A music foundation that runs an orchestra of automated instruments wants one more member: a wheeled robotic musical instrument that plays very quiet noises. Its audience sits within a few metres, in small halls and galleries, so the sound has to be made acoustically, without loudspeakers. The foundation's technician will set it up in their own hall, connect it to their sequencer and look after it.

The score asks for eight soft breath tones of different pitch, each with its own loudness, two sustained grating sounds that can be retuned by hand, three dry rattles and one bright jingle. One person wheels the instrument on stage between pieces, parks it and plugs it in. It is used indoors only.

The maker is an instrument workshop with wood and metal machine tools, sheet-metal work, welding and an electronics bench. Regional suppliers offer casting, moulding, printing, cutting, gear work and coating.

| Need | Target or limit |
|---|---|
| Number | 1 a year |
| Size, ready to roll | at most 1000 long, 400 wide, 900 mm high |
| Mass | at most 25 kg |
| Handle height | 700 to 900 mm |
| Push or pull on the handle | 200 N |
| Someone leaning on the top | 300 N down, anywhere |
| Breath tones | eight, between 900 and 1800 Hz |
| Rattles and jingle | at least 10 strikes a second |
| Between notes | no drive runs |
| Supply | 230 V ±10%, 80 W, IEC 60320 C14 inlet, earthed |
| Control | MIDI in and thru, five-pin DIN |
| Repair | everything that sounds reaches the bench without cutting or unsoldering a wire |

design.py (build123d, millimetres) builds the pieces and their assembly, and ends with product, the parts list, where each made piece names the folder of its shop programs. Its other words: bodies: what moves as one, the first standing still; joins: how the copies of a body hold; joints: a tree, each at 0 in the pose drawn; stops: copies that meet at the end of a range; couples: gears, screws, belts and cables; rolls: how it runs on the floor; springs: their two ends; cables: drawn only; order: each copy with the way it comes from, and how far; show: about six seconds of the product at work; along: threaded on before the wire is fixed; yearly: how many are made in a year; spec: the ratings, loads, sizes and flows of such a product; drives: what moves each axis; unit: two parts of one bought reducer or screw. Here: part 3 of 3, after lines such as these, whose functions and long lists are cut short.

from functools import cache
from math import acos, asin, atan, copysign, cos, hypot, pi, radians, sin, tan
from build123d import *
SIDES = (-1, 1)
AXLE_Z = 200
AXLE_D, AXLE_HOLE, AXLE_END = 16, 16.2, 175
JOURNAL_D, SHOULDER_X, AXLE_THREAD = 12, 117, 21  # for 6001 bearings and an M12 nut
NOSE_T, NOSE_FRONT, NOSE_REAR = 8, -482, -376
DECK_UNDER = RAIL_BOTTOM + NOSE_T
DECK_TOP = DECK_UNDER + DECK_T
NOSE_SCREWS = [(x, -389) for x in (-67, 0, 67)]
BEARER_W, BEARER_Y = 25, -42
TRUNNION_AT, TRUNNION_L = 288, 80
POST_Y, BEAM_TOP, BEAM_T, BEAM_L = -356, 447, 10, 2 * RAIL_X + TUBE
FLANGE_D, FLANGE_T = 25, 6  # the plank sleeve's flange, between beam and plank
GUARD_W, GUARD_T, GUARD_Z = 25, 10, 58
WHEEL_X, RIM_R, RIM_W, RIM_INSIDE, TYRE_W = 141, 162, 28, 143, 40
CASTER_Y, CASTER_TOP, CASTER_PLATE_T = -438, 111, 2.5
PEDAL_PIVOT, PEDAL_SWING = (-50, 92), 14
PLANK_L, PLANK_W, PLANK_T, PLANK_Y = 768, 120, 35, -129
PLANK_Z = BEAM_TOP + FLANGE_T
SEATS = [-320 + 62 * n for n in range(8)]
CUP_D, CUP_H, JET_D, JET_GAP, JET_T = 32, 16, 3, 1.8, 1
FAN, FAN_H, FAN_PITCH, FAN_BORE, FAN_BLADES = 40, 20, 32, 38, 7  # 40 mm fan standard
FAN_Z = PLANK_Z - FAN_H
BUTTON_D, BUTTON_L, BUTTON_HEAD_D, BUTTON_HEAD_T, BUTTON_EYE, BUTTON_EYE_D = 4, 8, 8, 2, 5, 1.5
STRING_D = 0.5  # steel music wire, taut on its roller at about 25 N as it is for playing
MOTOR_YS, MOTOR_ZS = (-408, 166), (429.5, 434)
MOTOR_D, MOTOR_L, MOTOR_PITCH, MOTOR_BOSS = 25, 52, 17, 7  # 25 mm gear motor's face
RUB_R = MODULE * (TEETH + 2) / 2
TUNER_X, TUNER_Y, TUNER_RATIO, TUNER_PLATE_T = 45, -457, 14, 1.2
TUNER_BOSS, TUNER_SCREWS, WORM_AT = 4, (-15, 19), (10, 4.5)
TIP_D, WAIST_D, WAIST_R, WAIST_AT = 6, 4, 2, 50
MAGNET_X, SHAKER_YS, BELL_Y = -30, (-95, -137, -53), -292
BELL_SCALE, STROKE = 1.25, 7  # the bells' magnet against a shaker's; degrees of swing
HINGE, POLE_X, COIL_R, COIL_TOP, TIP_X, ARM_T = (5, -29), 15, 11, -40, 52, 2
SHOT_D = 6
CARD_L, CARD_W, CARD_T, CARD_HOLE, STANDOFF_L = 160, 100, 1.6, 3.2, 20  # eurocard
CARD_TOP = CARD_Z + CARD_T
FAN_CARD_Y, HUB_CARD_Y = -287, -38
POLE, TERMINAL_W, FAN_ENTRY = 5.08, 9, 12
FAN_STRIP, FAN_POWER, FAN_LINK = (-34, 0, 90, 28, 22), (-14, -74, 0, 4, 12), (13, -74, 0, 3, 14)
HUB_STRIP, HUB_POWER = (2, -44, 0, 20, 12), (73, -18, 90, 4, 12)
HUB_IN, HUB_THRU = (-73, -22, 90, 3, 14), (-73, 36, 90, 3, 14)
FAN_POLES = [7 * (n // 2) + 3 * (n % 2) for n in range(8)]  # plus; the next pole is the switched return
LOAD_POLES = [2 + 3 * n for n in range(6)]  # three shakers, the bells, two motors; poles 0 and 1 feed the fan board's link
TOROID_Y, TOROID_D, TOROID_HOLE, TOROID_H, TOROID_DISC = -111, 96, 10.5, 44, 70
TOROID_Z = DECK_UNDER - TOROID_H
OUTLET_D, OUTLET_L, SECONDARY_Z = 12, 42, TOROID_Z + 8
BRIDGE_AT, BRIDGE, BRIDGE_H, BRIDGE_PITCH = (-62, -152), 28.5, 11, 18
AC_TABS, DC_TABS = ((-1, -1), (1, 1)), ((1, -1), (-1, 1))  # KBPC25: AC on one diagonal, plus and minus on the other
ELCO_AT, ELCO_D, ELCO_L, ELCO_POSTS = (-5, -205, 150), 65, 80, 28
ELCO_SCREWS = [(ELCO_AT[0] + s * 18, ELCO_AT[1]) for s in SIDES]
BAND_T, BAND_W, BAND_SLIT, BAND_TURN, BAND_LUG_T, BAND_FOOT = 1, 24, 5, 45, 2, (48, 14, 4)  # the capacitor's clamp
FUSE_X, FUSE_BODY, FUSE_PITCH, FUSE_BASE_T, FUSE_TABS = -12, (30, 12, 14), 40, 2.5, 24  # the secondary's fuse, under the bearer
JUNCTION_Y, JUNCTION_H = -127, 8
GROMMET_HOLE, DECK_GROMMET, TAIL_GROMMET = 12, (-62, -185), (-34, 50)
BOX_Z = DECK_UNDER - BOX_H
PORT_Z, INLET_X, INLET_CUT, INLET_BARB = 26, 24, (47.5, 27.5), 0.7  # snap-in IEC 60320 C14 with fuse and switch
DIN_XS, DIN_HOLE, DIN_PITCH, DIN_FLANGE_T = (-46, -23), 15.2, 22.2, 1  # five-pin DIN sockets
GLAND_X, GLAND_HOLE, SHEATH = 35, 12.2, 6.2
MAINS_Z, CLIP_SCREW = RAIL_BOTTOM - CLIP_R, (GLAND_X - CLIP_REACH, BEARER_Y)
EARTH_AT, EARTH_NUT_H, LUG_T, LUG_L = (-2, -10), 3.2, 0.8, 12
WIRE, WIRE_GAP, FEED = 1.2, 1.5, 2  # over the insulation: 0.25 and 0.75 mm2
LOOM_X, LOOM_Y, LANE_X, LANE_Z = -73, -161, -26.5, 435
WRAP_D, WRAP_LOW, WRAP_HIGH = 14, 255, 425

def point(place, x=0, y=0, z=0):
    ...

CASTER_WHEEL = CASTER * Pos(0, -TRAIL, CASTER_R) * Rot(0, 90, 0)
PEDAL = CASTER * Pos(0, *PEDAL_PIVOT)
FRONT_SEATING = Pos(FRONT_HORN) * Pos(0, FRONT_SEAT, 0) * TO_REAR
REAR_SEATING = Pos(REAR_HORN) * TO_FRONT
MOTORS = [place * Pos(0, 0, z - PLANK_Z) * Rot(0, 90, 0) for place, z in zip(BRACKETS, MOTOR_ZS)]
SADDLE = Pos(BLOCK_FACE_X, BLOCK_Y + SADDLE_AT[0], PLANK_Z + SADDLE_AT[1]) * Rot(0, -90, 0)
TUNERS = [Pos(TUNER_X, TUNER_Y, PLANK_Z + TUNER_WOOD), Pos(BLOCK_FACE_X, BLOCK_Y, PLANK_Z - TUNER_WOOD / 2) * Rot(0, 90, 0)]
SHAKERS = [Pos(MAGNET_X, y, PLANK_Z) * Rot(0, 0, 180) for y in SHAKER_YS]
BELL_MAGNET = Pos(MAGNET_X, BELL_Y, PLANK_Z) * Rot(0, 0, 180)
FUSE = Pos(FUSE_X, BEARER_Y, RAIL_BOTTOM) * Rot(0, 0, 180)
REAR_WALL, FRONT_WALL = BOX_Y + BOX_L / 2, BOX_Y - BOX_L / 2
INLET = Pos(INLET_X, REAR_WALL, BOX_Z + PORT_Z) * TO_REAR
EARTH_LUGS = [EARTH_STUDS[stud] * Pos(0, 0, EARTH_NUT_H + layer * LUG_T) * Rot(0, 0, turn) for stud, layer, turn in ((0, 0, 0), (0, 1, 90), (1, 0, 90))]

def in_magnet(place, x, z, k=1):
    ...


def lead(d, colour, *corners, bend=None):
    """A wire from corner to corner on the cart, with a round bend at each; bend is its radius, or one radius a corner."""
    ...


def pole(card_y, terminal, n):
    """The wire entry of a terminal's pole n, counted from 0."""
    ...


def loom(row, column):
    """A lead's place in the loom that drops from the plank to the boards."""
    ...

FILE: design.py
def fan_leads(n, side):
    x, y = loom(n, side)
    lane, z = LANE_X + side * WIRE_GAP, LANE_Z + (7 - n) * WIRE_GAP
    start, entry = SEATS[n] + (8 if SEATS[n] > y else -8) + side * WIRE_GAP, pole(FAN_CARD_Y, FAN_STRIP, FAN_POLES[n] + side)[1]
    beside, low, end_z = FAN_STRIP[0] - 13 - (n // 4 * 2 + side) * WIRE_GAP, CARD_TOP + 7 + n % 4 * WIRE_GAP, CARD_TOP + FAN_ENTRY
    return lead(WIRE, "blue", (-FAN / 2, start, z), (lane, start, z), (lane, y, z), (x, y, z), (x, y, low), (beside, y - 25, low),
                (beside, entry + 12, end_z), (beside, entry, end_z), (FAN_STRIP[0] - TERMINAL_W / 2 + 3, entry, end_z))


def load_leads(n, side, *above):
    """From a magnet or motor by the corners above, which end at the loom's head, down to the hub board."""
    x, y = loom(n, 2 + side)
    end = pole(HUB_CARD_Y, HUB_STRIP, LOAD_POLES[n] + side)
    low = end[2] + 8 + n * WIRE_GAP
    return lead(WIRE, "blue", *above, (x, y, low), (x, end[1], low), (end[0], end[1], low), end)


def magnet_leads(n, side):
    """From the coil up beside its yoke, and along the lane through the ties."""
    at, k = [*((y, 1) for y in SHAKER_YS), (BELL_Y, BELL_SCALE)][n]
    (x, y), way = loom(n, 2 + side), (1 if at < LOOM_Y or n == 1 else -1)
    coil_x, coil_z, out = MAGNET_X - k * POLE_X + side * WIRE_GAP, PLANK_Z + k * (COIL_TOP - 9), at + way * (k * COIL_R + 6)
    rise, lane, z = MAGNET_X - 8 + side * WIRE_GAP, LANE_X + side * WIRE_GAP, LANE_Z + (8 + n % 3) * WIRE_GAP
    return load_leads(n, side, (coil_x, at + way * k * (COIL_R - 0.5), coil_z), (coil_x, out, coil_z), (rise, out, coil_z + 20), (rise, out, z),
                      (lane, out, z), (lane, y, z), (x, y, z))


def motor_leads(n, side):
    x, y = loom(4 + n, 2 + side)
    tab, lane = point(MOTORS[n], 0, 7 - 14 * side, -MOTOR_L - 3), LANE_X + side * WIRE_GAP
    if n == 0:  # over the beam, in the gap that the sleeve's flange keeps open
        z = PLANK_Z - FLANGE_T / 2
        above = [tab, (lane - 4, tab[1], tab[2]), (lane - 4, tab[1], z), (lane - 4, POST_Y - 20, z), (lane, POST_Y + 20, z), (lane, y, z), (x, y, z)]
    else:  # through the rear horn's neck
        z, behind = LANE_Z - WIRE_GAP, SEATS[-1] + FAN / 2 + 5 + side * WIRE_GAP
        above = [tab, (tab[0] + 8, tab[1], tab[2]), (tab[0] + 8, behind, z), (lane, behind, z), (lane, y, z), (x, y, z)]
    return load_leads(4 + n, side, *above)


def feed_lead(side, card_y, terminal, n):
    """From the capacitor up through the deck's grommet to a board."""
    post = (ELCO_AT[0] - ELCO_L / 2 - 6, ELCO_AT[1] + (side - 0.5) * ELCO_POSTS, ELCO_AT[2] + 2 * n - 1)
    x, y = DECK_GROMMET[0] + (n - 0.5) * 2.4, DECK_GROMMET[1] + (side - 0.5) * 2.4
    end, apart = pole(card_y, terminal, 3 * side), side * 2.4
    z, high, clear = DECK_TOP + 10 + apart, end[2] + 14 + apart, end[1] - 16 - apart
    if n == 0:
        onward = [(x, clear, z), (end[0], clear, z), (end[0], clear, high), (end[0], end[1], high)]
    else:
        front = HUB_CARD_Y - CARD_W / 2 - 7 - apart
        onward = [(x, front, z), (end[0], front, z), (end[0], front, high), (end[0], end[1], high)]
    return lead(FEED, ("red", "black")[side], post, (x, post[1], post[2]), (x, y, post[2] + 24), (x, y, z), *onward, end, bend=6.5)


def bridge_tab(sx, sy):
    return BRIDGE_AT[0] + sx * BRIDGE_PITCH / 2, BRIDGE_AT[1] + sy * BRIDGE_PITCH / 2, DECK_UNDER - BRIDGE_H - 10


def mains_run(up=0):
    """Corners of the sheathed mains cable, from inside the box through the gland and the clip into the transformer's potting."""
    low, high = BOX_Z + PORT_Z + up, MAINS_Z + up
    return (GLAND_X, FRONT_WALL + 10, low), (GLAND_X, -2, low), (GLAND_X, BEARER_Y + 16, high), (GLAND_X, TOROID_Y + OUTLET_L, high)


def secondary_leads():
    """One lead goes straight into the fuse; from there and from the transformer two go down to the terminal block."""
    rim, block_z, under = TOROID_Y + TOROID_D / 2, GUARD_Z + GUARD_T + JUNCTION_H + 5, TOROID_Z - 26
    fused, live = (point(FUSE, s * FUSE_TABS / 2, FUSE_BODY[1] / 2 + 6, -FUSE_BODY[2] / 2) for s in (1, -1))
    down = [[(5.5 * s, JUNCTION_Y + 24, under), (5.5 * s, JUNCTION_Y + 6, block_z + 12), (5.5 * s, JUNCTION_Y + 6, block_z)] for s in SIDES]
    return [lead(FEED, "black", (live[0], rim, live[2]), live),
            lead(FEED, "black", fused, (fused[0], fused[1] - 7, fused[2]), (fused[0], fused[1] - 7, under), *down[0], bend=3 * FEED),
            lead(FEED, "black", (5.5, rim, SECONDARY_Z), (5.5, rim + 8, SECONDARY_Z), (5.5, rim + 8, under), *down[1], bend=3 * FEED)]


def supply_leads(side):
    s = 2 * side - 1
    inlet, (mouth, *onward) = point(INLET, 15, 6 * s, -25), mains_run(-s * FEED / 2)
    block_z, ac, dc = GUARD_Z + GUARD_T + JUNCTION_H + 5, bridge_tab(*AC_TABS[side]), bridge_tab(*DC_TABS[side])
    post = (ELCO_AT[0] - ELCO_L / 2 - 3, ELCO_AT[1] + s * ELCO_POSTS / 2, ELCO_AT[2] - 5)
    return [
        lead(FEED, ("brown", "blue")[side], inlet, (inlet[0], inlet[1] - 4, inlet[2]), (mouth[0], mouth[1] + 4, mouth[2]), *onward, bend=[4 * FEED] * 2 + [3 * SHEATH] * 2),
        lead(FEED, "black", (5.5 * s, JUNCTION_Y - 6, block_z), (5.5 * s, JUNCTION_Y - 6, block_z + 18), (ac[0], ac[1], ac[2] - 35), ac),
        lead(FEED, ("red", "black")[side], dc, (dc[0], dc[1], post[2] - 16 + 3 * s), (post[0], post[1], post[2] - 16 + 3 * s), post),
    ]


def earth_leads():
    """From the inlet to the box's stud, and on to the frame's, with a fold of slack to let the box down."""
    tab, (first, low, high) = point(INLET, -12, 0, -25), (point(place, LUG_L, 0, LUG_T / 2) for place in EARTH_LUGS)
    levels = [low[2] + (high[2] - low[2]) * n / 3 for n in range(4)]
    back, front = low[1] + 7, FRONT_WALL + 6
    fold = [(low[0], y, levels[n]) for y, n in ((back, 0), (back, 1), (front, 1), (front, 2), (back, 2), (back, 3))]
    past = tab[0] + 13
    return [lead(FEED, "green", tab, (tab[0], first[1], tab[2]), (past, first[1], tab[2]), (past, first[1], first[2]), first, bend=3 * FEED),
            lead(FEED, "green", low, *fold, high, bend=3 * FEED)]


def midi_lead(n, pin):
    """From a socket's pin up through the tail plate to the hub board, whose terminals take pins 4, 2 and 5 in this order."""
    at = (4, 2, 5).index(pin)
    aside = (at - 1) * WIRE_GAP
    start, end = (DIN_XS[n] + aside, REAR_WALL - 15, BOX_Z + PORT_Z), pole(HUB_CARD_Y, (HUB_IN, HUB_THRU)[n], at)
    x, y, z = TAIL_GROMMET[0] + 2 * n - 1, TAIL_GROMMET[1] + aside, end[2] + 9 + 2 * n
    return lead(WIRE, "grey", start, (start[0], start[1] - 6, start[2]), (x, y, start[2] + 6), (x, y, z), (end[0], y - 20, z), (end[0], end[1], z), end)


def link_lead(side):
    """Buffered MIDI and its return, from the hub board to the fan board."""
    start, end = pole(HUB_CARD_Y, HUB_STRIP, side), pole(FAN_CARD_Y, FAN_LINK, 2 * side)
    x, low, high, behind, ahead = -66 - side * WIRE_GAP, DECK_TOP + 6, end[2] + 9, start[1] - 14, end[1] - 13
    return lead(WIRE, "grey", start, (start[0], start[1], high), (start[0], behind, high), (start[0], behind, low), (x, behind, low), (x, ahead, low),
                (end[0], ahead, low), (end[0], ahead, high), (end[0], end[1], high), end)


def string(n):
    """From a membrane's button to its roller: under the front wheel, or over the rear wheel and the saddle."""
    over, on_wheel, on_waist = (-1, 1)[n], RUB_R + STRING_D / 2, (WAIST_D + STRING_D) / 2
    start = point((REAR_SEATING, FRONT_SEATING)[n], 0, 0, BUTTON_L)
    end = point(TUNERS[n], -over * on_waist, 0, -WAIST_AT)
    saddle = [(*point(SADDLE)[1:], on_waist)] * n
    rounds = [(*start[1:], 0), (MOTOR_YS[n], MOTOR_ZS[n], over * on_wheel), *saddle, (*end[1:], 0)]  # y, z, and how far above that the string passes

    def tangent(a, b):
        """Slope, and height at y = 0."""
        dy, dz = b[0] - a[0], b[1] - a[1]
        angle = atan(dz / dy) + asin((b[2] - a[2]) / copysign(hypot(dy, dz), dy))
        return tan(angle), a[1] + a[2] / cos(angle) - tan(angle) * a[0]

    lines = [tangent(a, b) for a, b in zip(rounds, rounds[1:])]
    bends = [((c - b) / (k - m), (k * c - m * b) / (k - m)) for (k, b), (m, c) in zip(lines, lines[1:])]
    corners = [(end[0] * (y - start[1]) / (end[1] - start[1]), y, z) for y, z in bends]
    return {**lead(STRING_D, "grey", start, *corners, end, bend=[on_wheel, on_waist]), "finish": "steel"}


# Supply rails:
#   230 V mains, 0.35 A: inlet with its fuse and two-pole switch (which cuts every drive) - brown and blue cores on insulated receptacles, in the closed
#     half of the box - their sheath, which the gland and the clip grip - potted transformer.
#   Earth: inlet - stud in the box - stud in the frame.
#   10 V AC, 8 A: transformer - fuse T 8 A under the bearer - terminal block on the guard - the rectifier's two diagonal AC tabs.
#   12 V DC at the full load of 4.1 A, 14.4 V idle, under 16 V on high mains: rectifier - capacitor - a red and a black lead to each board, fused there.
#   5 V: a regulator on each board.
# Loads at 12 V, all open loop, each on two leads of the blue loom:
#   fans 1 to 8, 0.12 A each: fan board, a MOSFET with choke, diode and capacitor for each; two PWM outputs of each of four controllers.
#     They bear 16 V. Their controllers measure the rail and scale the duty, so a fan keeps its volts when the magnets strike.
#   shaker magnets 0.5 A each, bell magnet 1 A, string motors 0.3 A each: hub board, a MOSFET and a diode for each.
# The loom is laid on the bench, in the plank's releasable ties, and ends in the keyed plugs of the two long strips; it comes off with the plank.
# MIDI in and thru: grey leads from the sockets to the hub board; a grey pair takes the buffered signal on to the fan board.
#   Pin 2, the cable's screen, is grounded at thru and open at in, as the MIDI standard has it.
cables = [
    string(0), string(1),
    *earth_leads(), *secondary_leads(),
    # the mains cores' sheath and the spiral wrap round the loom, each drawn as a cable of its own
    lead(SHEATH, "black", *mains_run(), bend=3 * SHEATH), lead(WRAP_D, "blue", (*loom(3.5, 1.5), WRAP_HIGH), (*loom(3.5, 1.5), WRAP_LOW)),
    *[wire for side in (0, 1) for wire in supply_leads(side)],
    *[feed_lead(side, *to, n) for side in (0, 1) for n, to in enumerate(((FAN_CARD_Y, FAN_POWER), (HUB_CARD_Y, HUB_POWER)))],
    *[fan_leads(n, side) for n in range(8) for side in (0, 1)],
    *[magnet_leads(n, side) for n in range(4) for side in (0, 1)],
    *[motor_leads(n, side) for n in range(2) for side in (0, 1)],
    *[midi_lead(n, pin) for n, pins in enumerate(((4, 5), (4, 2, 5))) for pin in pins],
    *[link_lead(side) for side in (0, 1)],
]


# ================================================================ product
def copies(name, last, first=1):
    return [f"{name}-{n}" for n in range(first, last + 1)]


def made(name, material, finish, **more):
    return {name: dict(folder=name.lower().replace(" ", "_"), material=material, finish=finish, **more)}


def thread(d, pitch, start, end, male=False):
    return {"male": male, "d": d, "pitch": pitch, "from": list(start), "to": list(end)}


def put(names, way, travel):
    return {"put": [names] if isinstance(names, str) else names, "from": list(way), "travel": travel}


def group(name, first, *steps):
    return {"group": name, "steps": [{"put": [first] if isinstance(first, str) else first}, *steps]}


def hinge(name, moves, at, axis, on="cart", **more):
    return dict(name=name, type="hinge", on=on, moves=moves, at=list(at), axis=list(axis), **more)


STAINLESS, BRUSHED, PALE = "stainless steel 304", "stainless steel", "#d5d8d3 paint"
CUPS = [f"Whistle cup {letter}" for letter in "ABCDEFGH"]
CANS = ["White can-1", "Black can-1", "Black can-2"]
MAGNET_PARTS = ("yoke", "coil", "armature", "spring", "felt")
ABOVE, BELOW, AHEAD, BEHIND = (0, 0, 1), (0, 0, -1), (0, -1, 0), (0, 1, 0)
X_AXIS, Z_AXIS = (1, 0, 0), (0, 0, 1)
WHEEL_UNIT, CASTER_UNIT = "wheel 400 x 40 (16 inch), seven spokes, solid ribbed tyre", "swivel castor 80 mm with pedal brake"
FAN_UNIT, MOTOR_UNIT = "fan 40 x 40 x 20 with brushless DC motor, 12 V 1.4 W, 6200 rpm", "DC gear motor 25 mm, 12 V 3.6 W, 20:1, with suppression capacitor"
TUNER_UNIT, BELL_UNIT = "guitar machine head, post 6 x 26, worm gearbox 14:1", "sleigh bell 28 mm, cast bronze, with pellet"
SHAKER_UNIT, BELL_MAGNET_UNIT = "organ pallet solenoid 12 V 6 W with return spring", "organ pallet solenoid 12 V 12 W with return spring"
ELCO_UNIT = "electrolytic capacitor 33000 uF 40 V, screw terminals"

pieces = {
    **{k: v for name in ("Rail", "Rail cap", "Stop leg", "Handle tube", "Grip", "Deck", "Post", "Beam", "Caster pillar", "Bearing spacer", "Axle collar", "Horn spacer",
                         "Motor bracket", "Bell bar", "Transformer disc", "Inlet box", "Box front wall", "Box rear wall", "Box partition", "Plank sleeve")
       for k, v in made(name, STAINLESS, BRUSHED).items()},
    **made("Axle", STAINLESS, BRUSHED, threads=[thread(12, 1.75, (0, 0, s * AXLE_END), (0, 0, s * (AXLE_END - AXLE_THREAD)), True) for s in SIDES]),
    **made("Nose plate", STAINLESS, BRUSHED, threads=[thread(8, 1.25, (x, y - CASTER_Y, NOSE_T), (x, y - CASTER_Y, 0)) for x, y in NOSE_SCREWS]),
    **made("Deck bearer", STAINLESS, BRUSHED),
    **made("Tail plate", STAINLESS, BRUSHED),
    **made("Handle bush", STAINLESS, BRUSHED),
    **made("Socket plate", STAINLESS, BRUSHED),
    **made("Post foot", STAINLESS, BRUSHED),
    **made("Guard bar", "mild steel S235", "black paint"),
    **made("Guard leg", "mild steel S235", "black paint"),
    **made("Plank", "mahogany", "mahogany"),
    **made("Peg block", "mahogany", "mahogany"),
    **made("String wheel", "acetal (POM)", "black plastic"),
    **made("Fan gasket", "foam", "black foam"),
    **{k: v for name in ("Plank socket", "String button", "Peg roller", "String saddle", "Whistle lid", *CUPS) for k, v in made(name, "brass C360", "brass").items()},
    **{k: v for name in ("Front membrane", "Rear membrane") for k, v in made(name, "brass C260", "brass").items()},
    **{k: v for name in ("Front horn", "Front trumpet", "Rear horn", "Rear trumpet") for k, v in made(name, "PA12", PALE).items()},
    **made("Fan board", "FR4", "#8f8a3c plastic"),
    **made("Hub board", "FR4", "green plastic"),

    "Wheel": {"bought": WHEEL_UNIT, "material": "PA6-GF30", "finish": "black plastic", "grams": 650},
    "Tyre": {"bought": WHEEL_UNIT, "material": "rubber", "finish": "#c3ced3 rubber", "grams": 620},
    "Stop plug": {"bought": "square tube plug 25 x 25 x 2 with flat head", "material": "HDPE", "finish": "black plastic", "grams": 5},
    "Bearing inner ring": {"bought": "BEARING 6001"},
    "Bearing outer ring": {"bought": "BEARING 6001"},
    "Caster plate": {"bought": CASTER_UNIT, "material": "steel", "finish": "zinc steel", "grams": 150},
    "Caster fork": {"bought": CASTER_UNIT, "material": "steel", "finish": "zinc steel", "grams": 280},
    "Caster lock": {"bought": CASTER_UNIT, "material": "PA6", "finish": "#d3202a plastic", "grams": 5},
    "Caster pedal": {"bought": CASTER_UNIT, "material": "steel", "finish": "zinc steel", "grams": 70},
    "Caster hub": {"bought": CASTER_UNIT, "material": "PA6", "finish": "light grey plastic", "grams": 60},
    "Caster tread": {"bought": CASTER_UNIT, "material": "TPU", "finish": "#d3202a plastic", "grams": 70},
    "Fan frame": {"bought": FAN_UNIT, "material": "PBT-GF30 V0", "finish": "black plastic", "grams": 22},
    "Fan rotor": {"bought": FAN_UNIT, "material": "PBT-GF30 V0", "finish": "black plastic", "grams": 9},
    "String motor": {"bought": MOTOR_UNIT, "material": "steel", "finish": "zinc steel", "grams": 85,
                     "threads": [thread(3, 0.5, (0, s * MOTOR_PITCH / 2, 0), (0, s * MOTOR_PITCH / 2, -6)) for s in SIDES]},
    "Motor end board": {"bought": MOTOR_UNIT, "material": "FR4", "finish": "#1f9a5c plastic", "grams": 2},

    "Motor shaft": {"bought": MOTOR_UNIT, "material": "steel", "finish": "steel", "grams": 3},
    "Tuner frame": {"bought": TUNER_UNIT, "material": "brass", "finish": "brass", "grams": 11},
    "Tuner peg": {"bought": TUNER_UNIT, "material": "brass", "finish": "brass", "grams": 12},
    "Tuner key": {"bought": TUNER_UNIT, "material": "steel", "finish": "#dcd9b8 plastic", "grams": 6},
    **{f"{size} {part}": {"bought": unit, "material": material, "finish": finish, "grams": round(grams * k ** 3, 1)}
       for size, unit, k in (("Shaker", SHAKER_UNIT, 1), ("Bell", BELL_MAGNET_UNIT, BELL_SCALE))
       for part, material, finish, grams in (("yoke", "steel", "zinc steel", 83), ("coil", "copper", "red plastic", 32), ("armature", "steel", "zinc steel", 13),
                                             ("spring", "spring steel", "steel", 0.8), ("felt", "felt", "green felt", 0.1))},
    "White can": {"bought": "35 mm film can, white", "material": "HDPE", "finish": "white plastic", "grams": 4.5},
    "Black can": {"bought": "35 mm film can, black", "material": "HDPE", "finish": "black plastic", "grams": 4.5},
    "Can lid": {"bought": "lid of a 35 mm film can", "material": "LDPE", "finish": "grey plastic", "grams": 1.5},
    "Shot": {"bought": f"BALL {SHOT_D}", "rattles": True},
    "Sleigh bell": {"bought": BELL_UNIT, "material": "phosphor bronze", "finish": "bronze", "grams": 30, "threads": [thread(3, 0.5, (0, 0, 7), (0, 0, 0), True)]},
    "Bell pellet": {"bought": BELL_UNIT, "material": "steel", "finish": "steel", "grams": 2, "rattles": True},
    "Fan terminal strip": {"bought": "pluggable terminal strip 5.08 mm, 2 x 14 poles end to end, 12 A", "material": "PA6 V0", "finish": "#f5891f plastic", "grams": 55},
    "Hub terminal strip": {"bought": "pluggable terminal strip 5.08 mm, 2 + 18 poles end to end, 12 A", "material": "PA6 V0", "finish": "#f5891f plastic", "grams": 30},
    "Power terminal": {"bought": "pluggable terminal 5.08 mm, 4 poles, 12 A", "material": "PA6 V0", "finish": "#f5891f plastic", "grams": 7},
    "Signal terminal": {"bought": "pluggable terminal 5.08 mm, 3 poles, 12 A", "material": "PA6 V0", "finish": "#7fd898 plastic", "grams": 5},
    "Standoff": {"bought": "round spacer M3 x 20, tapped through", "material": "brass", "finish": "nickel", "grams": 3.5,
                 "threads": [thread(3, 0.5, (0, 0, 0), (0, 0, STANDOFF_L))]},
    "Transformer": {"bought": "encapsulated toroidal transformer 230 V to 10 V, 80 VA, with potted centre, sheathed mains lead and thermal fuse",
                    "material": "copper", "finish": "black plastic", "grams": 1150},
    "Fuse holder": {"bought": "closed chassis fuse holder 5 x 20, 10 A, with fuse T 8 A", "material": "PA6 V0", "finish": "black plastic", "grams": 6},
    "Mains clip": {"bought": "rubber-lined P-clip 6 mm", "material": "steel", "finish": "zinc steel", "grams": 4},
    "Rectifier": {"bought": "bridge rectifier KBPC2502, 25 A 200 V", "material": "aluminium", "finish": "aluminium", "grams": 25},
    "Capacitor": {"bought": ELCO_UNIT, "material": "aluminium", "finish": "#2f86e0 plastic", "grams": 330},
    "Capacitor end": {"bought": ELCO_UNIT, "material": "PVC", "finish": "black plastic", "grams": 2},
    "Capacitor clamp": {"bought": "screw-closed capacitor clamp 63 to 66 mm, with tapped foot", "material": "steel", "finish": "zinc steel", "grams": 80,
                        "threads": [thread(4, 0.7, *[(x - ELCO_AT[0], 0, DECK_UNDER - ELCO_AT[2] - z) for z in (0, BAND_FOOT[2])]) for x, _ in ELCO_SCREWS]},
    "Terminal block": {"bought": "screw terminal block, 2 poles, 16 A", "material": "PA6 V0", "finish": "white plastic", "grams": 7},
    "Grommet": {"bought": "rubber grommet 8 x 12 for 3 mm plate", "material": "rubber", "finish": "black rubber", "grams": 1},
    "Mains inlet": {"bought": "snap-in IEC C14 mains inlet 250 V 10 A with two-pole switch and fuse T 0.8 A", "material": "PA6 V0", "finish": "black plastic", "grams": 30},
    "MIDI socket": {"bought": "DIN socket, 5 pins, 180 degrees", "material": "steel", "finish": "nickel", "grams": 7},
    "Earth lug": {"bought": "ring terminal M4, 0.5 to 1 mm2", "material": "copper", "finish": "tin", "grams": 0.6},
    **{name: {"bought": "releasable cable tie with screw eye", "material": "PA6", "finish": "black plastic", "grams": 0.6} for name in ("Plank tie", "Loom tie", "Deck tie")},
    "Trumpet insert": {"bought": "INSERT M3x4"},
    "Cable gland": {"bought": "GLAND M12"},
    "Trunnion bolt": {"bought": f"socket head cap screw M10 x {TRUNNION_L}, threaded to the head", "material": STAINLESS, "finish": BRUSHED, "grams": 56,
                      "threads": [thread(10, 1.5, (0, 0, -TRUNNION_L), (0, 0, -3), True)]},
    # Screws in metal threads that have no lock nut are set with medium thread lock.
    **{name: {"bought": size, "material": STAINLESS, "finish": BRUSHED} for size, names in {
        "ISO4762 M8x12": ["Deck screw"], "ISO4762 M6x12": ["Foot screw", "Guard screw"], "ISO7040 M12": ["Axle nut", "Plank nut"],
        "ISO4017 M8x110": ["Caster bolt"], "ISO7089 M8": ["Caster washer"], "ISO7040 M8": ["Caster nut"], "ISO4762 M12x70": ["Plank bolt"],
        "TAPPING 2.9x32": ["Fan screw"], "TAPPING 2.9x9.5": ["Front membrane screw"], "TAPPING 2.9x16": ["Bracket screw", "Magnet screw", "Plank tie screw"],
        "TAPPING 4.2x60": ["Front horn screw"], "TAPPING 4.2x25": ["Rear horn screw"], "TAPPING 4.2x45": ["Block screw"], "ISO7045 M4x8": ["Clamp foot screw"],
        "TAPPING 2.2x9.5": ["Tuner screw"], "ISO4762 M3x20": ["Rear membrane screw"], "ISO7045 M3x5": ["Box screw"],
        "ISO7380 M3x6": ["Motor screw"], "ISO7045 M3x6": ["Board screw", "Port screw"], "ISO7045 M3x16": ["Terminal block screw"], "ISO2338 2x10": ["Roller pin"],
        "ISO7045 M3x10": ["Tip screw", "Standoff screw", "Deck tie screw"], "ISO7045 M3x8": ["Fuse holder screw", "Mains clip screw"], "ISO4762 M4x16": ["Clamp screw"],
        "ISO10511 M3": ["Tip nut", "Bell nut", "Rear membrane nut", "Deck tie nut"], "ISO7089 M3": ["Tip washer"], "ISO4026 M3x8": ["Trumpet set screw"],
        "ISO7089 M10": ["Transformer washer"], "ISO4762 M10x65": ["Transformer bolt"], "ISO7040 M10": ["Transformer nut"],
        "ISO7045 M4x20": ["Rectifier screw"], "ISO7045 M4x14": ["Earth stud"], "ISO4032 M4": ["Earth nut"], "ISO10511 M4": ["Rectifier nut", "Lug nut", "Clamp nut"],
        "ISO4035 M12x1.5": ["Gland nut"]}.items() for name in names},
}

bodies = {
    "cart": ["Rail-1"],
    **{f"{side} wheel": [f"Wheel-{n}", f"Tyre-{n}", *copies("Bearing outer ring", 2 * n, 2 * n - 1)] for n, side in ((1, "right"), (2, "left"))},
    "caster fork": ["Caster fork-1", "Caster lock-1"],
    "caster wheel": ["Caster hub-1", "Caster tread-1"],
    "brake pedal": ["Caster pedal-1"],
    **{f"fan {n}": [f"Fan rotor-{n}"] for n in range(1, 9)},
    **{f"string wheel {n}": [f"Motor shaft-{n}", f"String wheel-{n}"] for n in (1, 2)},
    **{f"tuner key {n}": [f"Tuner key-{n}"] for n in (1, 2)},
    **{f"tuner peg {n}": [f"Tuner peg-{n}", f"Peg roller-{n}", f"Roller pin-{n}"] for n in (1, 2)},
    **{f"shaker {n}": [f"Shaker armature-{n}", f"Can lid-{n}", CANS[n - 1], f"Tip washer-{n}", f"Tip screw-{n}", f"Tip nut-{n}", *copies("Shot", 7 * n, 7 * n - 6)] for n in (1, 2, 3)},
    "bells": ["Bell armature-1", "Bell bar-1", "Tip screw-4", "Tip nut-4", *copies("Sleigh bell", 2), *copies("Bell pellet", 2), *copies("Bell nut", 2)],
}

joins = [
    # TIG welds; the nose plate and the bearer are welded from below, so that the deck lies flat
    *[[f"Rail-{n}", other, "weld"] for n in (1, 2)
      for other in ("Axle-1", "Nose plate-1", "Deck bearer-1", "Tail plate-1", f"Rail cap-{n}", f"Rail cap-{n + 2}", f"Stop leg-{n}", f"Stop leg-{n + 2}",
                    f"Handle tube-{n}")],
    *[[f"Handle tube-{n}", other, "weld"] for n in (1, 2) for other in ("Grip-1", f"Handle bush-{n}")],
    *[[f"Post-{n}", other, "weld"] for n in (1, 2) for other in ("Beam-1", f"Post foot-{n}")],
    # the box's seams are welded tight all along
    *[["Inlet box-1", wall, "weld"] for wall in ("Box partition-1", "Box front wall-1", "Box rear wall-1")],
    *[["Guard bar-1", leg, "weld"] for leg in copies("Guard leg", 2)],
    # A flat drift bears on both rings: the inner bearing stops on the hub's shoulder, the outer one on the spacer. The axle nut keeps them from walking out.
    *[[f"Bearing outer ring-{n}", f"Wheel-{(n + 1) // 2}", "press"] for n in range(1, 5)],
    *[[f"String wheel-{n}", f"Motor shaft-{n}", "press"] for n in (1, 2)],
    *[[f"Stop plug-{n}", f"Stop leg-{n}", "press"] for n in range(1, 5)],
    ["Trumpet insert-1", "Front horn-1", "press"],
    # soft solder
    *[[f"{cup}-1", f"Whistle lid-{n}", "solder"] for n, cup in enumerate(CUPS, 1)],
    ["String button-1", "Front membrane-1", "solder"], ["String button-2", "Rear membrane-1", "solder"],
    *[[terminal, "Fan board-1", "solder"] for terminal in ("Fan terminal strip-1", "Power terminal-1", "Signal terminal-1")],
    *[[terminal, "Hub board-1", "solder"] for terminal in ("Hub terminal strip-1", "Power terminal-2", "Signal terminal-2", "Signal terminal-3")],
    # epoxy on bare faces
    *[[piece, "Plank-1", "glue"] for piece in ("Plank sleeve-1", *copies("Plank socket", 2), *(f"{cup}-1" for cup in CUPS))],
    *[[f"Roller pin-{n}", f"Peg roller-{n}", "glue"] for n in (1, 2)],
    ["String saddle-1", "Peg block-1", "glue"], ["Rear trumpet-1", "Rear horn-1", "glue"],
    # catches and clips
    *[[can, f"Can lid-{n}", "snap"] for n, can in enumerate(CANS, 1)],
    ["Mains inlet-1", "Box rear wall-1", "snap"],
    ["Capacitor clamp-1", "Capacitor-1", "clamp"],
]

joints = [
    hinge("right wheel", "right wheel", (-WHEEL_X, 0, AXLE_Z), X_AXIS),
    hinge("left wheel", "left wheel", (WHEEL_X, 0, AXLE_Z), X_AXIS),
    hinge("caster swivel", "caster fork", (0, CASTER_Y, CASTER_TOP), Z_AXIS),
    hinge("caster wheel", "caster wheel", point(CASTER_WHEEL), X_AXIS, on="caster fork"),
    # the caster's own latch holds the pedal at either end and locks the swivel too; it is not drawn
    hinge("brake pedal", "brake pedal", point(PEDAL), X_AXIS, on="caster fork", range=[0, PEDAL_SWING], holds_by=["Caster pedal-1", "Caster fork-1"]),
    *[hinge(f"fan {n}", f"fan {n}", (0, y, FAN_Z + FAN_H / 2), Z_AXIS) for n, y in enumerate(SEATS, 1)],
    *[hinge(f"string wheel {n}", f"string wheel {n}", point(place), X_AXIS) for n, place in enumerate(MOTORS, 1)],
    *[hinge(f"tuner key {n}", f"tuner key {n}", point(place, 0, *WORM_AT), axis, holds_by=[f"Tuner key-{n}", f"Tuner frame-{n}"])
      for n, (place, axis) in enumerate(zip(TUNERS, (X_AXIS, Z_AXIS)), 1)],
    *[hinge(f"tuner peg {n}", f"tuner peg {n}", point(place), axis) for n, (place, axis) in enumerate(zip(TUNERS, (Z_AXIS, X_AXIS)), 1)],
    *[hinge(f"shaker {n}", f"shaker {n}", point(in_magnet(place, *HINGE)), AHEAD, range=[0, STROKE]) for n, place in enumerate(SHAKERS, 1)],
    hinge("bells", "bells", point(in_magnet(BELL_MAGNET, *HINGE, BELL_SCALE)), AHEAD, range=[0, STROKE]),
]

ARMATURES = [(f"shaker {n}", "Shaker", n, place, 1) for n, place in enumerate(SHAKERS, 1)] + [("bells", "Bell", 1, BELL_MAGNET, BELL_SCALE)]

frame_steps = [
    {"put": ["Axle-1"]},
    *[put(f"Rail-{n}", (s, 0, 0), 120) for n, s in enumerate(SIDES, 1)],
    put(["Nose plate-1", "Deck bearer-1", "Tail plate-1"], BELOW, 40),
    put(copies("Rail cap", 2), AHEAD, 20), put(copies("Rail cap", 4, 3), BEHIND, 20),
    put(copies("Stop leg", 4), BELOW, 40),
    put(copies("Handle tube", 2), ABOVE, 40),
    put("Grip-1", X_AXIS, 300),
    *[put(f"Handle bush-{n}", (s, 0, 0), 40) for n, s in enumerate(SIDES, 1)],
    put(copies("Stop plug", 4), BELOW, 30),
]

supply_steps = [
    group("deck", "Deck-1",
          put("Grommet-1", ABOVE, 20), put("Deck tie-1", ABOVE, 20), put("Deck tie screw-1", ABOVE, 30), put("Deck tie nut-1", BELOW, 20),
          put(copies("Standoff", 8), ABOVE, 30), put(copies("Standoff screw", 8), BELOW, 20),
          put("Transformer washer-1", ABOVE, 30), put("Transformer bolt-1", ABOVE, 90),
          *[put(name, BELOW, 80) for name in ("Transformer-1", "Transformer disc-1", "Transformer nut-1")],
          put("Rectifier-1", BELOW, 70), put("Rectifier screw-1", ABOVE, 40), put("Rectifier nut-1", BELOW, 70),
          group("capacitor", ["Capacitor-1", "Capacitor end-1"], put("Capacitor clamp-1", X_AXIS, 80),
                put("Clamp screw-1", point(Rot(BAND_TURN, 0, 0), *AHEAD), 30), put("Clamp nut-1", point(Rot(BAND_TURN, 0, 0), *BEHIND), 20)),
          put("@capacitor", BELOW, 90), put(copies("Clamp foot screw", 2), ABOVE, 40)),
    put("@deck", ABOVE, 130), put(copies("Deck screw", 5), ABOVE, 40),
    put(["Fuse holder-1", "Mains clip-1"], BELOW, 60), put([*copies("Fuse holder screw", 2), "Mains clip screw-1"], BELOW, 60),
    put("Grommet-2", ABOVE, 20),
    put("Earth stud-2", ABOVE, 30), *[put(name, BELOW, 30) for name in ("Earth nut-2", "Earth lug-3", "Lug nut-2")],
    group("inlet box", "Inlet box-1",
          put("Box partition-1", ABOVE, 60), put("Box front wall-1", AHEAD, 20), put("Box rear wall-1", BEHIND, 20),
          put("Earth stud-1", BELOW, 20), *[put(name, ABOVE, 60) for name in ("Earth nut-1", "Earth lug-1", "Earth lug-2", "Lug nut-1")],
          put("Cable gland-1", AHEAD, 20), {"put": ["Gland nut-1"], "path": [[0, 12, 0], [0, 0, 40]]},
          put("Socket plate-1", ABOVE, 50), put(copies("MIDI socket", 2), BEHIND, 40), put(copies("Port screw", 4), BEHIND, 20), put("Mains inlet-1", BEHIND, 40)),
    put("@inlet box", BELOW, 100), put(copies("Box screw", 4), BELOW, 70),
    group("guard", "Guard bar-1", put(copies("Guard leg", 2), ABOVE, 20), put("Terminal block-1", ABOVE, 140), put("Terminal block screw-1", ABOVE, 150)),
    put("@guard", BELOW, 150), put(copies("Guard screw", 2), ABOVE, 40),
    group("fan board", "Fan board-1", put(["Fan terminal strip-1", "Power terminal-1", "Signal terminal-1"], ABOVE, 20)),
    group("hub board", "Hub board-1", put(["Hub terminal strip-1", "Power terminal-2", "Signal terminal-2", "Signal terminal-3"], ABOVE, 20)),
    put("@fan board", ABOVE, 40), put("@hub board", ABOVE, 40), put(copies("Board screw", 8), ABOVE, 40),
    # The gantry is tacked with its feet screwed to the rails, then taken off and welded; here it is built aside in one go
    group("gantry", "Beam-1", put(copies("Post", 2), BELOW, 40), put(copies("Post foot", 2), BELOW, 20)),
    put("@gantry", ABOVE, 60), put(copies("Foot screw", 4), BELOW, 50),
]


def wheel_steps(n, s):
    rings = [[f"Bearing inner ring-{k}", f"Bearing outer ring-{k}"] for k in (2 * n - 1, 2 * n)]
    return [group(f"wheel {n}", [f"Wheel-{n}", f"Tyre-{n}"], put(rings[0], (-s, 0, 0), 20), put(f"Bearing spacer-{n}", (s, 0, 0), 60), put(rings[1], (s, 0, 0), 40)),
            put(f"@wheel {n}", (s, 0, 0), 80), put(f"Axle collar-{n}", (s, 0, 0), 40), put(f"Axle nut-{n}", (s, 0, 0), 40)]


running_steps = [
    put(copies("Caster pillar", 4), BELOW, 40),
    put([f"Caster {part}-1" for part in ("plate", "fork", "lock", "pedal", "hub", "tread")], BELOW, 40),
    put(copies("Caster washer", 4), BELOW, 120), put(copies("Caster bolt", 4), BELOW, 230), put(copies("Caster nut", 4), ABOVE, 40),
    *[step for n, s in enumerate(SIDES, 1) for step in wheel_steps(n, s)],
]


def string_drive_steps(n, s):
    return [put([f"String motor-{n}", f"Motor end board-{n}", f"Motor shaft-{n}"], (-s, 0, 0), 120), put(copies("Motor screw", 2 * n, 2 * n - 1), (s, 0, 0), 40),
            put(f"String wheel-{n}", (s, 0, 0), 40)]


def shaker_steps(n):
    return [group(f"can {n}", CANS[n - 1], put(copies("Shot", 7 * n, 7 * n - 6), ABOVE, 60)),
            group(f"shaker {n}", [f"Shaker {part}-{n}" for part in MAGNET_PARTS], put(f"Can lid-{n}", BELOW, 40), put(f"Tip washer-{n}", BELOW, 50),
                  put(f"Tip screw-{n}", BELOW, 50), put(f"Tip nut-{n}", ABOVE, 40), put(f"@can {n}", BELOW, 40)),
            put(f"@shaker {n}", BELOW, 100)]


def tuner_group(n, down, across):
    return group(f"tuner {n}", [f"Tuner {part}-{n}" for part in ("frame", "peg", "key")], put(f"Peg roller-{n}", down, 30), put(f"Roller pin-{n}", across, 20))


plank_steps = [
    group("plank", "Plank-1",
          put("Plank sleeve-1", BELOW, 50), *[put(f"Plank socket-{n}", (s, 0, 0), 30) for n, s in enumerate(SIDES, 1)],
          *[step for n, cup in enumerate(CUPS, 1) for step in (group(f"whistle {n}", f"Whistle lid-{n}", put(f"{cup}-1", ABOVE, 20)), put(f"@whistle {n}", BELOW, 40))],
          put(copies("Fan gasket", 8), BELOW, 20),
          *[put([f"Fan frame-{n}", f"Fan rotor-{n}"], BELOW, 40) for n in range(1, 9)],
          put(copies("Fan screw", 32), BELOW, 50),
          put([*copies("Plank tie", 4), "Loom tie-1"], BELOW, 50), put(copies("Plank tie screw", 5), BELOW, 60),
          put(copies("Motor bracket", 2), BELOW, 50), put(copies("Bracket screw", 4), BELOW, 60),
          *string_drive_steps(1, 1), *string_drive_steps(2, -1),
          tuner_group(1, BELOW, X_AXIS), put("@tuner 1", ABOVE, 70), put(copies("Tuner screw", 2), ABOVE, 30),
          group("peg block", "Peg block-1", put("String saddle-1", (-1, 0, 0), 40), tuner_group(2, (-1, 0, 0), BELOW), put("@tuner 2", X_AXIS, 70),
                put(copies("Tuner screw", 4, 3), X_AXIS, 30)),
          put("@peg block", BELOW, 60), put(copies("Block screw", 2), BELOW, 80),
          *[step for n in (1, 2, 3) for step in shaker_steps(n)],
          group("bells", [f"Bell {part}-1" for part in MAGNET_PARTS], put("Bell bar-1", BELOW, 50), put("Tip screw-4", BELOW, 60), put("Tip nut-4", ABOVE, 50),
                *[put([f"Sleigh bell-{n}", f"Bell pellet-{n}"], BELOW, 50) for n in (1, 2)], put(copies("Bell nut", 2), ABOVE, 50)),
          put("@bells", BELOW, 100), put(copies("Magnet screw", 8), BELOW, 110),
          group("front horn", "Front horn-1", put("Trumpet insert-1", (-1, 0, 0), 20)),
          put(copies("Horn spacer", 3), BELOW, 90), put("@front horn", BELOW, 80), put(copies("Front horn screw", 3), BELOW, 210),
          group("front membrane", "Front membrane-1", put("String button-1", AHEAD, 20)),
          {"put": ["@front membrane"], "path": [[0, 30, 0], [0, 0, -140]]}, put(copies("Front membrane screw", 6), BEHIND, 40),
          group("rear membrane", "Rear membrane-1", put("String button-2", BEHIND, 20)),
          group("rear horn", "Rear horn-1", put("@rear membrane", AHEAD, 20), put(copies("Rear membrane screw", 6), BEHIND, 80), put(copies("Rear membrane nut", 6), AHEAD, 20)),
          put("@rear horn", BELOW, 200), put(copies("Rear horn screw", 4), BELOW, 200),
          put("Rear trumpet-1", BEHIND, 160)),
    {"put": ["@plank"], "path": [[0, 0, 200], [0, -900, 0]]},
    put("Plank bolt-1", ABOVE, 100), put("Plank nut-1", BELOW, 40),
    *[put(f"Trunnion bolt-{n}", (s, 0, 0), 100) for n, s in enumerate(SIDES, 1)],
    # with its set screw backed off the trumpet pulls out again, and the plank lifts clear
    put("Front trumpet-1", AHEAD, 350), put("Trumpet set screw-1", (-1, 0, 0), 20),
]


def playing(beat):
    strike = beat % 2
    return {"move": {**{f"fan {n}": 400 * beat for n in range(1, 9)}, "string wheel 1": 100 * beat, "string wheel 2": -100 * beat,
                     "shaker 1": STROKE * strike, "shaker 2": STROKE * (1 - strike), "shaker 3": STROKE * strike, "bells": STROKE * (1 - strike)},
            "seconds": 0.3, "steady": True}


product = {
    "name": "Wheeled robotic musical instrument",
    "yearly": 1,
    "pieces": pieces,
    "bodies": bodies,
    "joins": joins,
    "joints": joints,
    "stops": [{"joint": "brake pedal", "at": 0, "between": ["Caster pedal-1", "Caster fork-1"]},
              {"joint": "brake pedal", "at": PEDAL_SWING, "between": ["Caster pedal-1", "Caster tread-1"]},
              *[{"joint": joint, "at": at, "between": [f"{size} armature-{n}", f"{size} {part}-{n}"]}
                for joint, size, n, _, _ in ARMATURES for at, part in ((0, "felt"), (STROKE, "yoke"))]],
    "couples": [{"follows": f"tuner peg {n}", "drive": f"tuner key {n}", "ratio": 1 / TUNER_RATIO, "between": [f"Tuner peg-{n}", f"Tuner key-{n}"], "unit": True} for n in (1, 2)],
    "springs": [{"copy": f"{size} spring-{n}", "from": ["cart", point(in_magnet(place, POLE_X, COIL_TOP, k))],
                 "to": [joint, point(in_magnet(place, POLE_X, HINGE[1] - ARM_T / 2, k))]} for joint, size, n, place, k in ARMATURES],
    "drives": [
        *[{"joint": f"fan {n}", "by": [f"Fan frame-{n}", f"Fan rotor-{n}"], "rated": 0.001, "peak": 0.002, "speed": 6200 * 6} for n in range(1, 9)],
        *[{"joint": f"string wheel {n}", "by": [f"String motor-{n}", f"Motor shaft-{n}"], "rated": 0.06, "peak": 0.2, "speed": 300 * 6} for n in (1, 2)],
        *[{"joint": joint, "by": [f"{size} yoke-{n}", f"{size} armature-{n}"], "rated": round(0.1 * k ** 3, 2), "peak": round(0.15 * k ** 3, 2), "speed": 210}
          for joint, size, n, _, k in ARMATURES]],
    "rolls": {"along": list(AHEAD), "wheels": [["right wheel", "Tyre-1"], ["left wheel", "Tyre-2"], ["caster wheel", "Caster tread-1"]]},
    "cables": cables,
    "order": frame_steps + supply_steps + running_steps + plank_steps,
    "show": [{"move": {"roll": -300}, "seconds": 1.3}, {"move": {"caster swivel": 45}, "seconds": 0.5}, {"move": {"brake pedal": PEDAL_SWING}, "seconds": 0.3},
             {"move": {"tuner key 1": 180, "tuner key 2": 180}, "seconds": 0.5}, *[playing(beat) for beat in range(1, 13)]],
    "spec": {
        "grams": 22500,
        "volts": 230, "watts": 80,
        "loads": [{"on": "Grip-1", "newtons": 200, "way": list(AHEAD)}, {"on": "Plank-1", "newtons": 300, "way": list(BELOW)},
                  {"on": "String button-1", "newtons": 25, "way": list(BEHIND)}, {"on": "String button-2", "newtons": 25, "way": list(AHEAD)}],
        "flows": [{"of": "air", "bar": 0.0005, "in": [0, y, PLANK_Z + PLANK_T - 4], "out": [10, y + 10, FAN_Z + 1], "bore": JET_D - 0.5} for y in SEATS],
    },
}
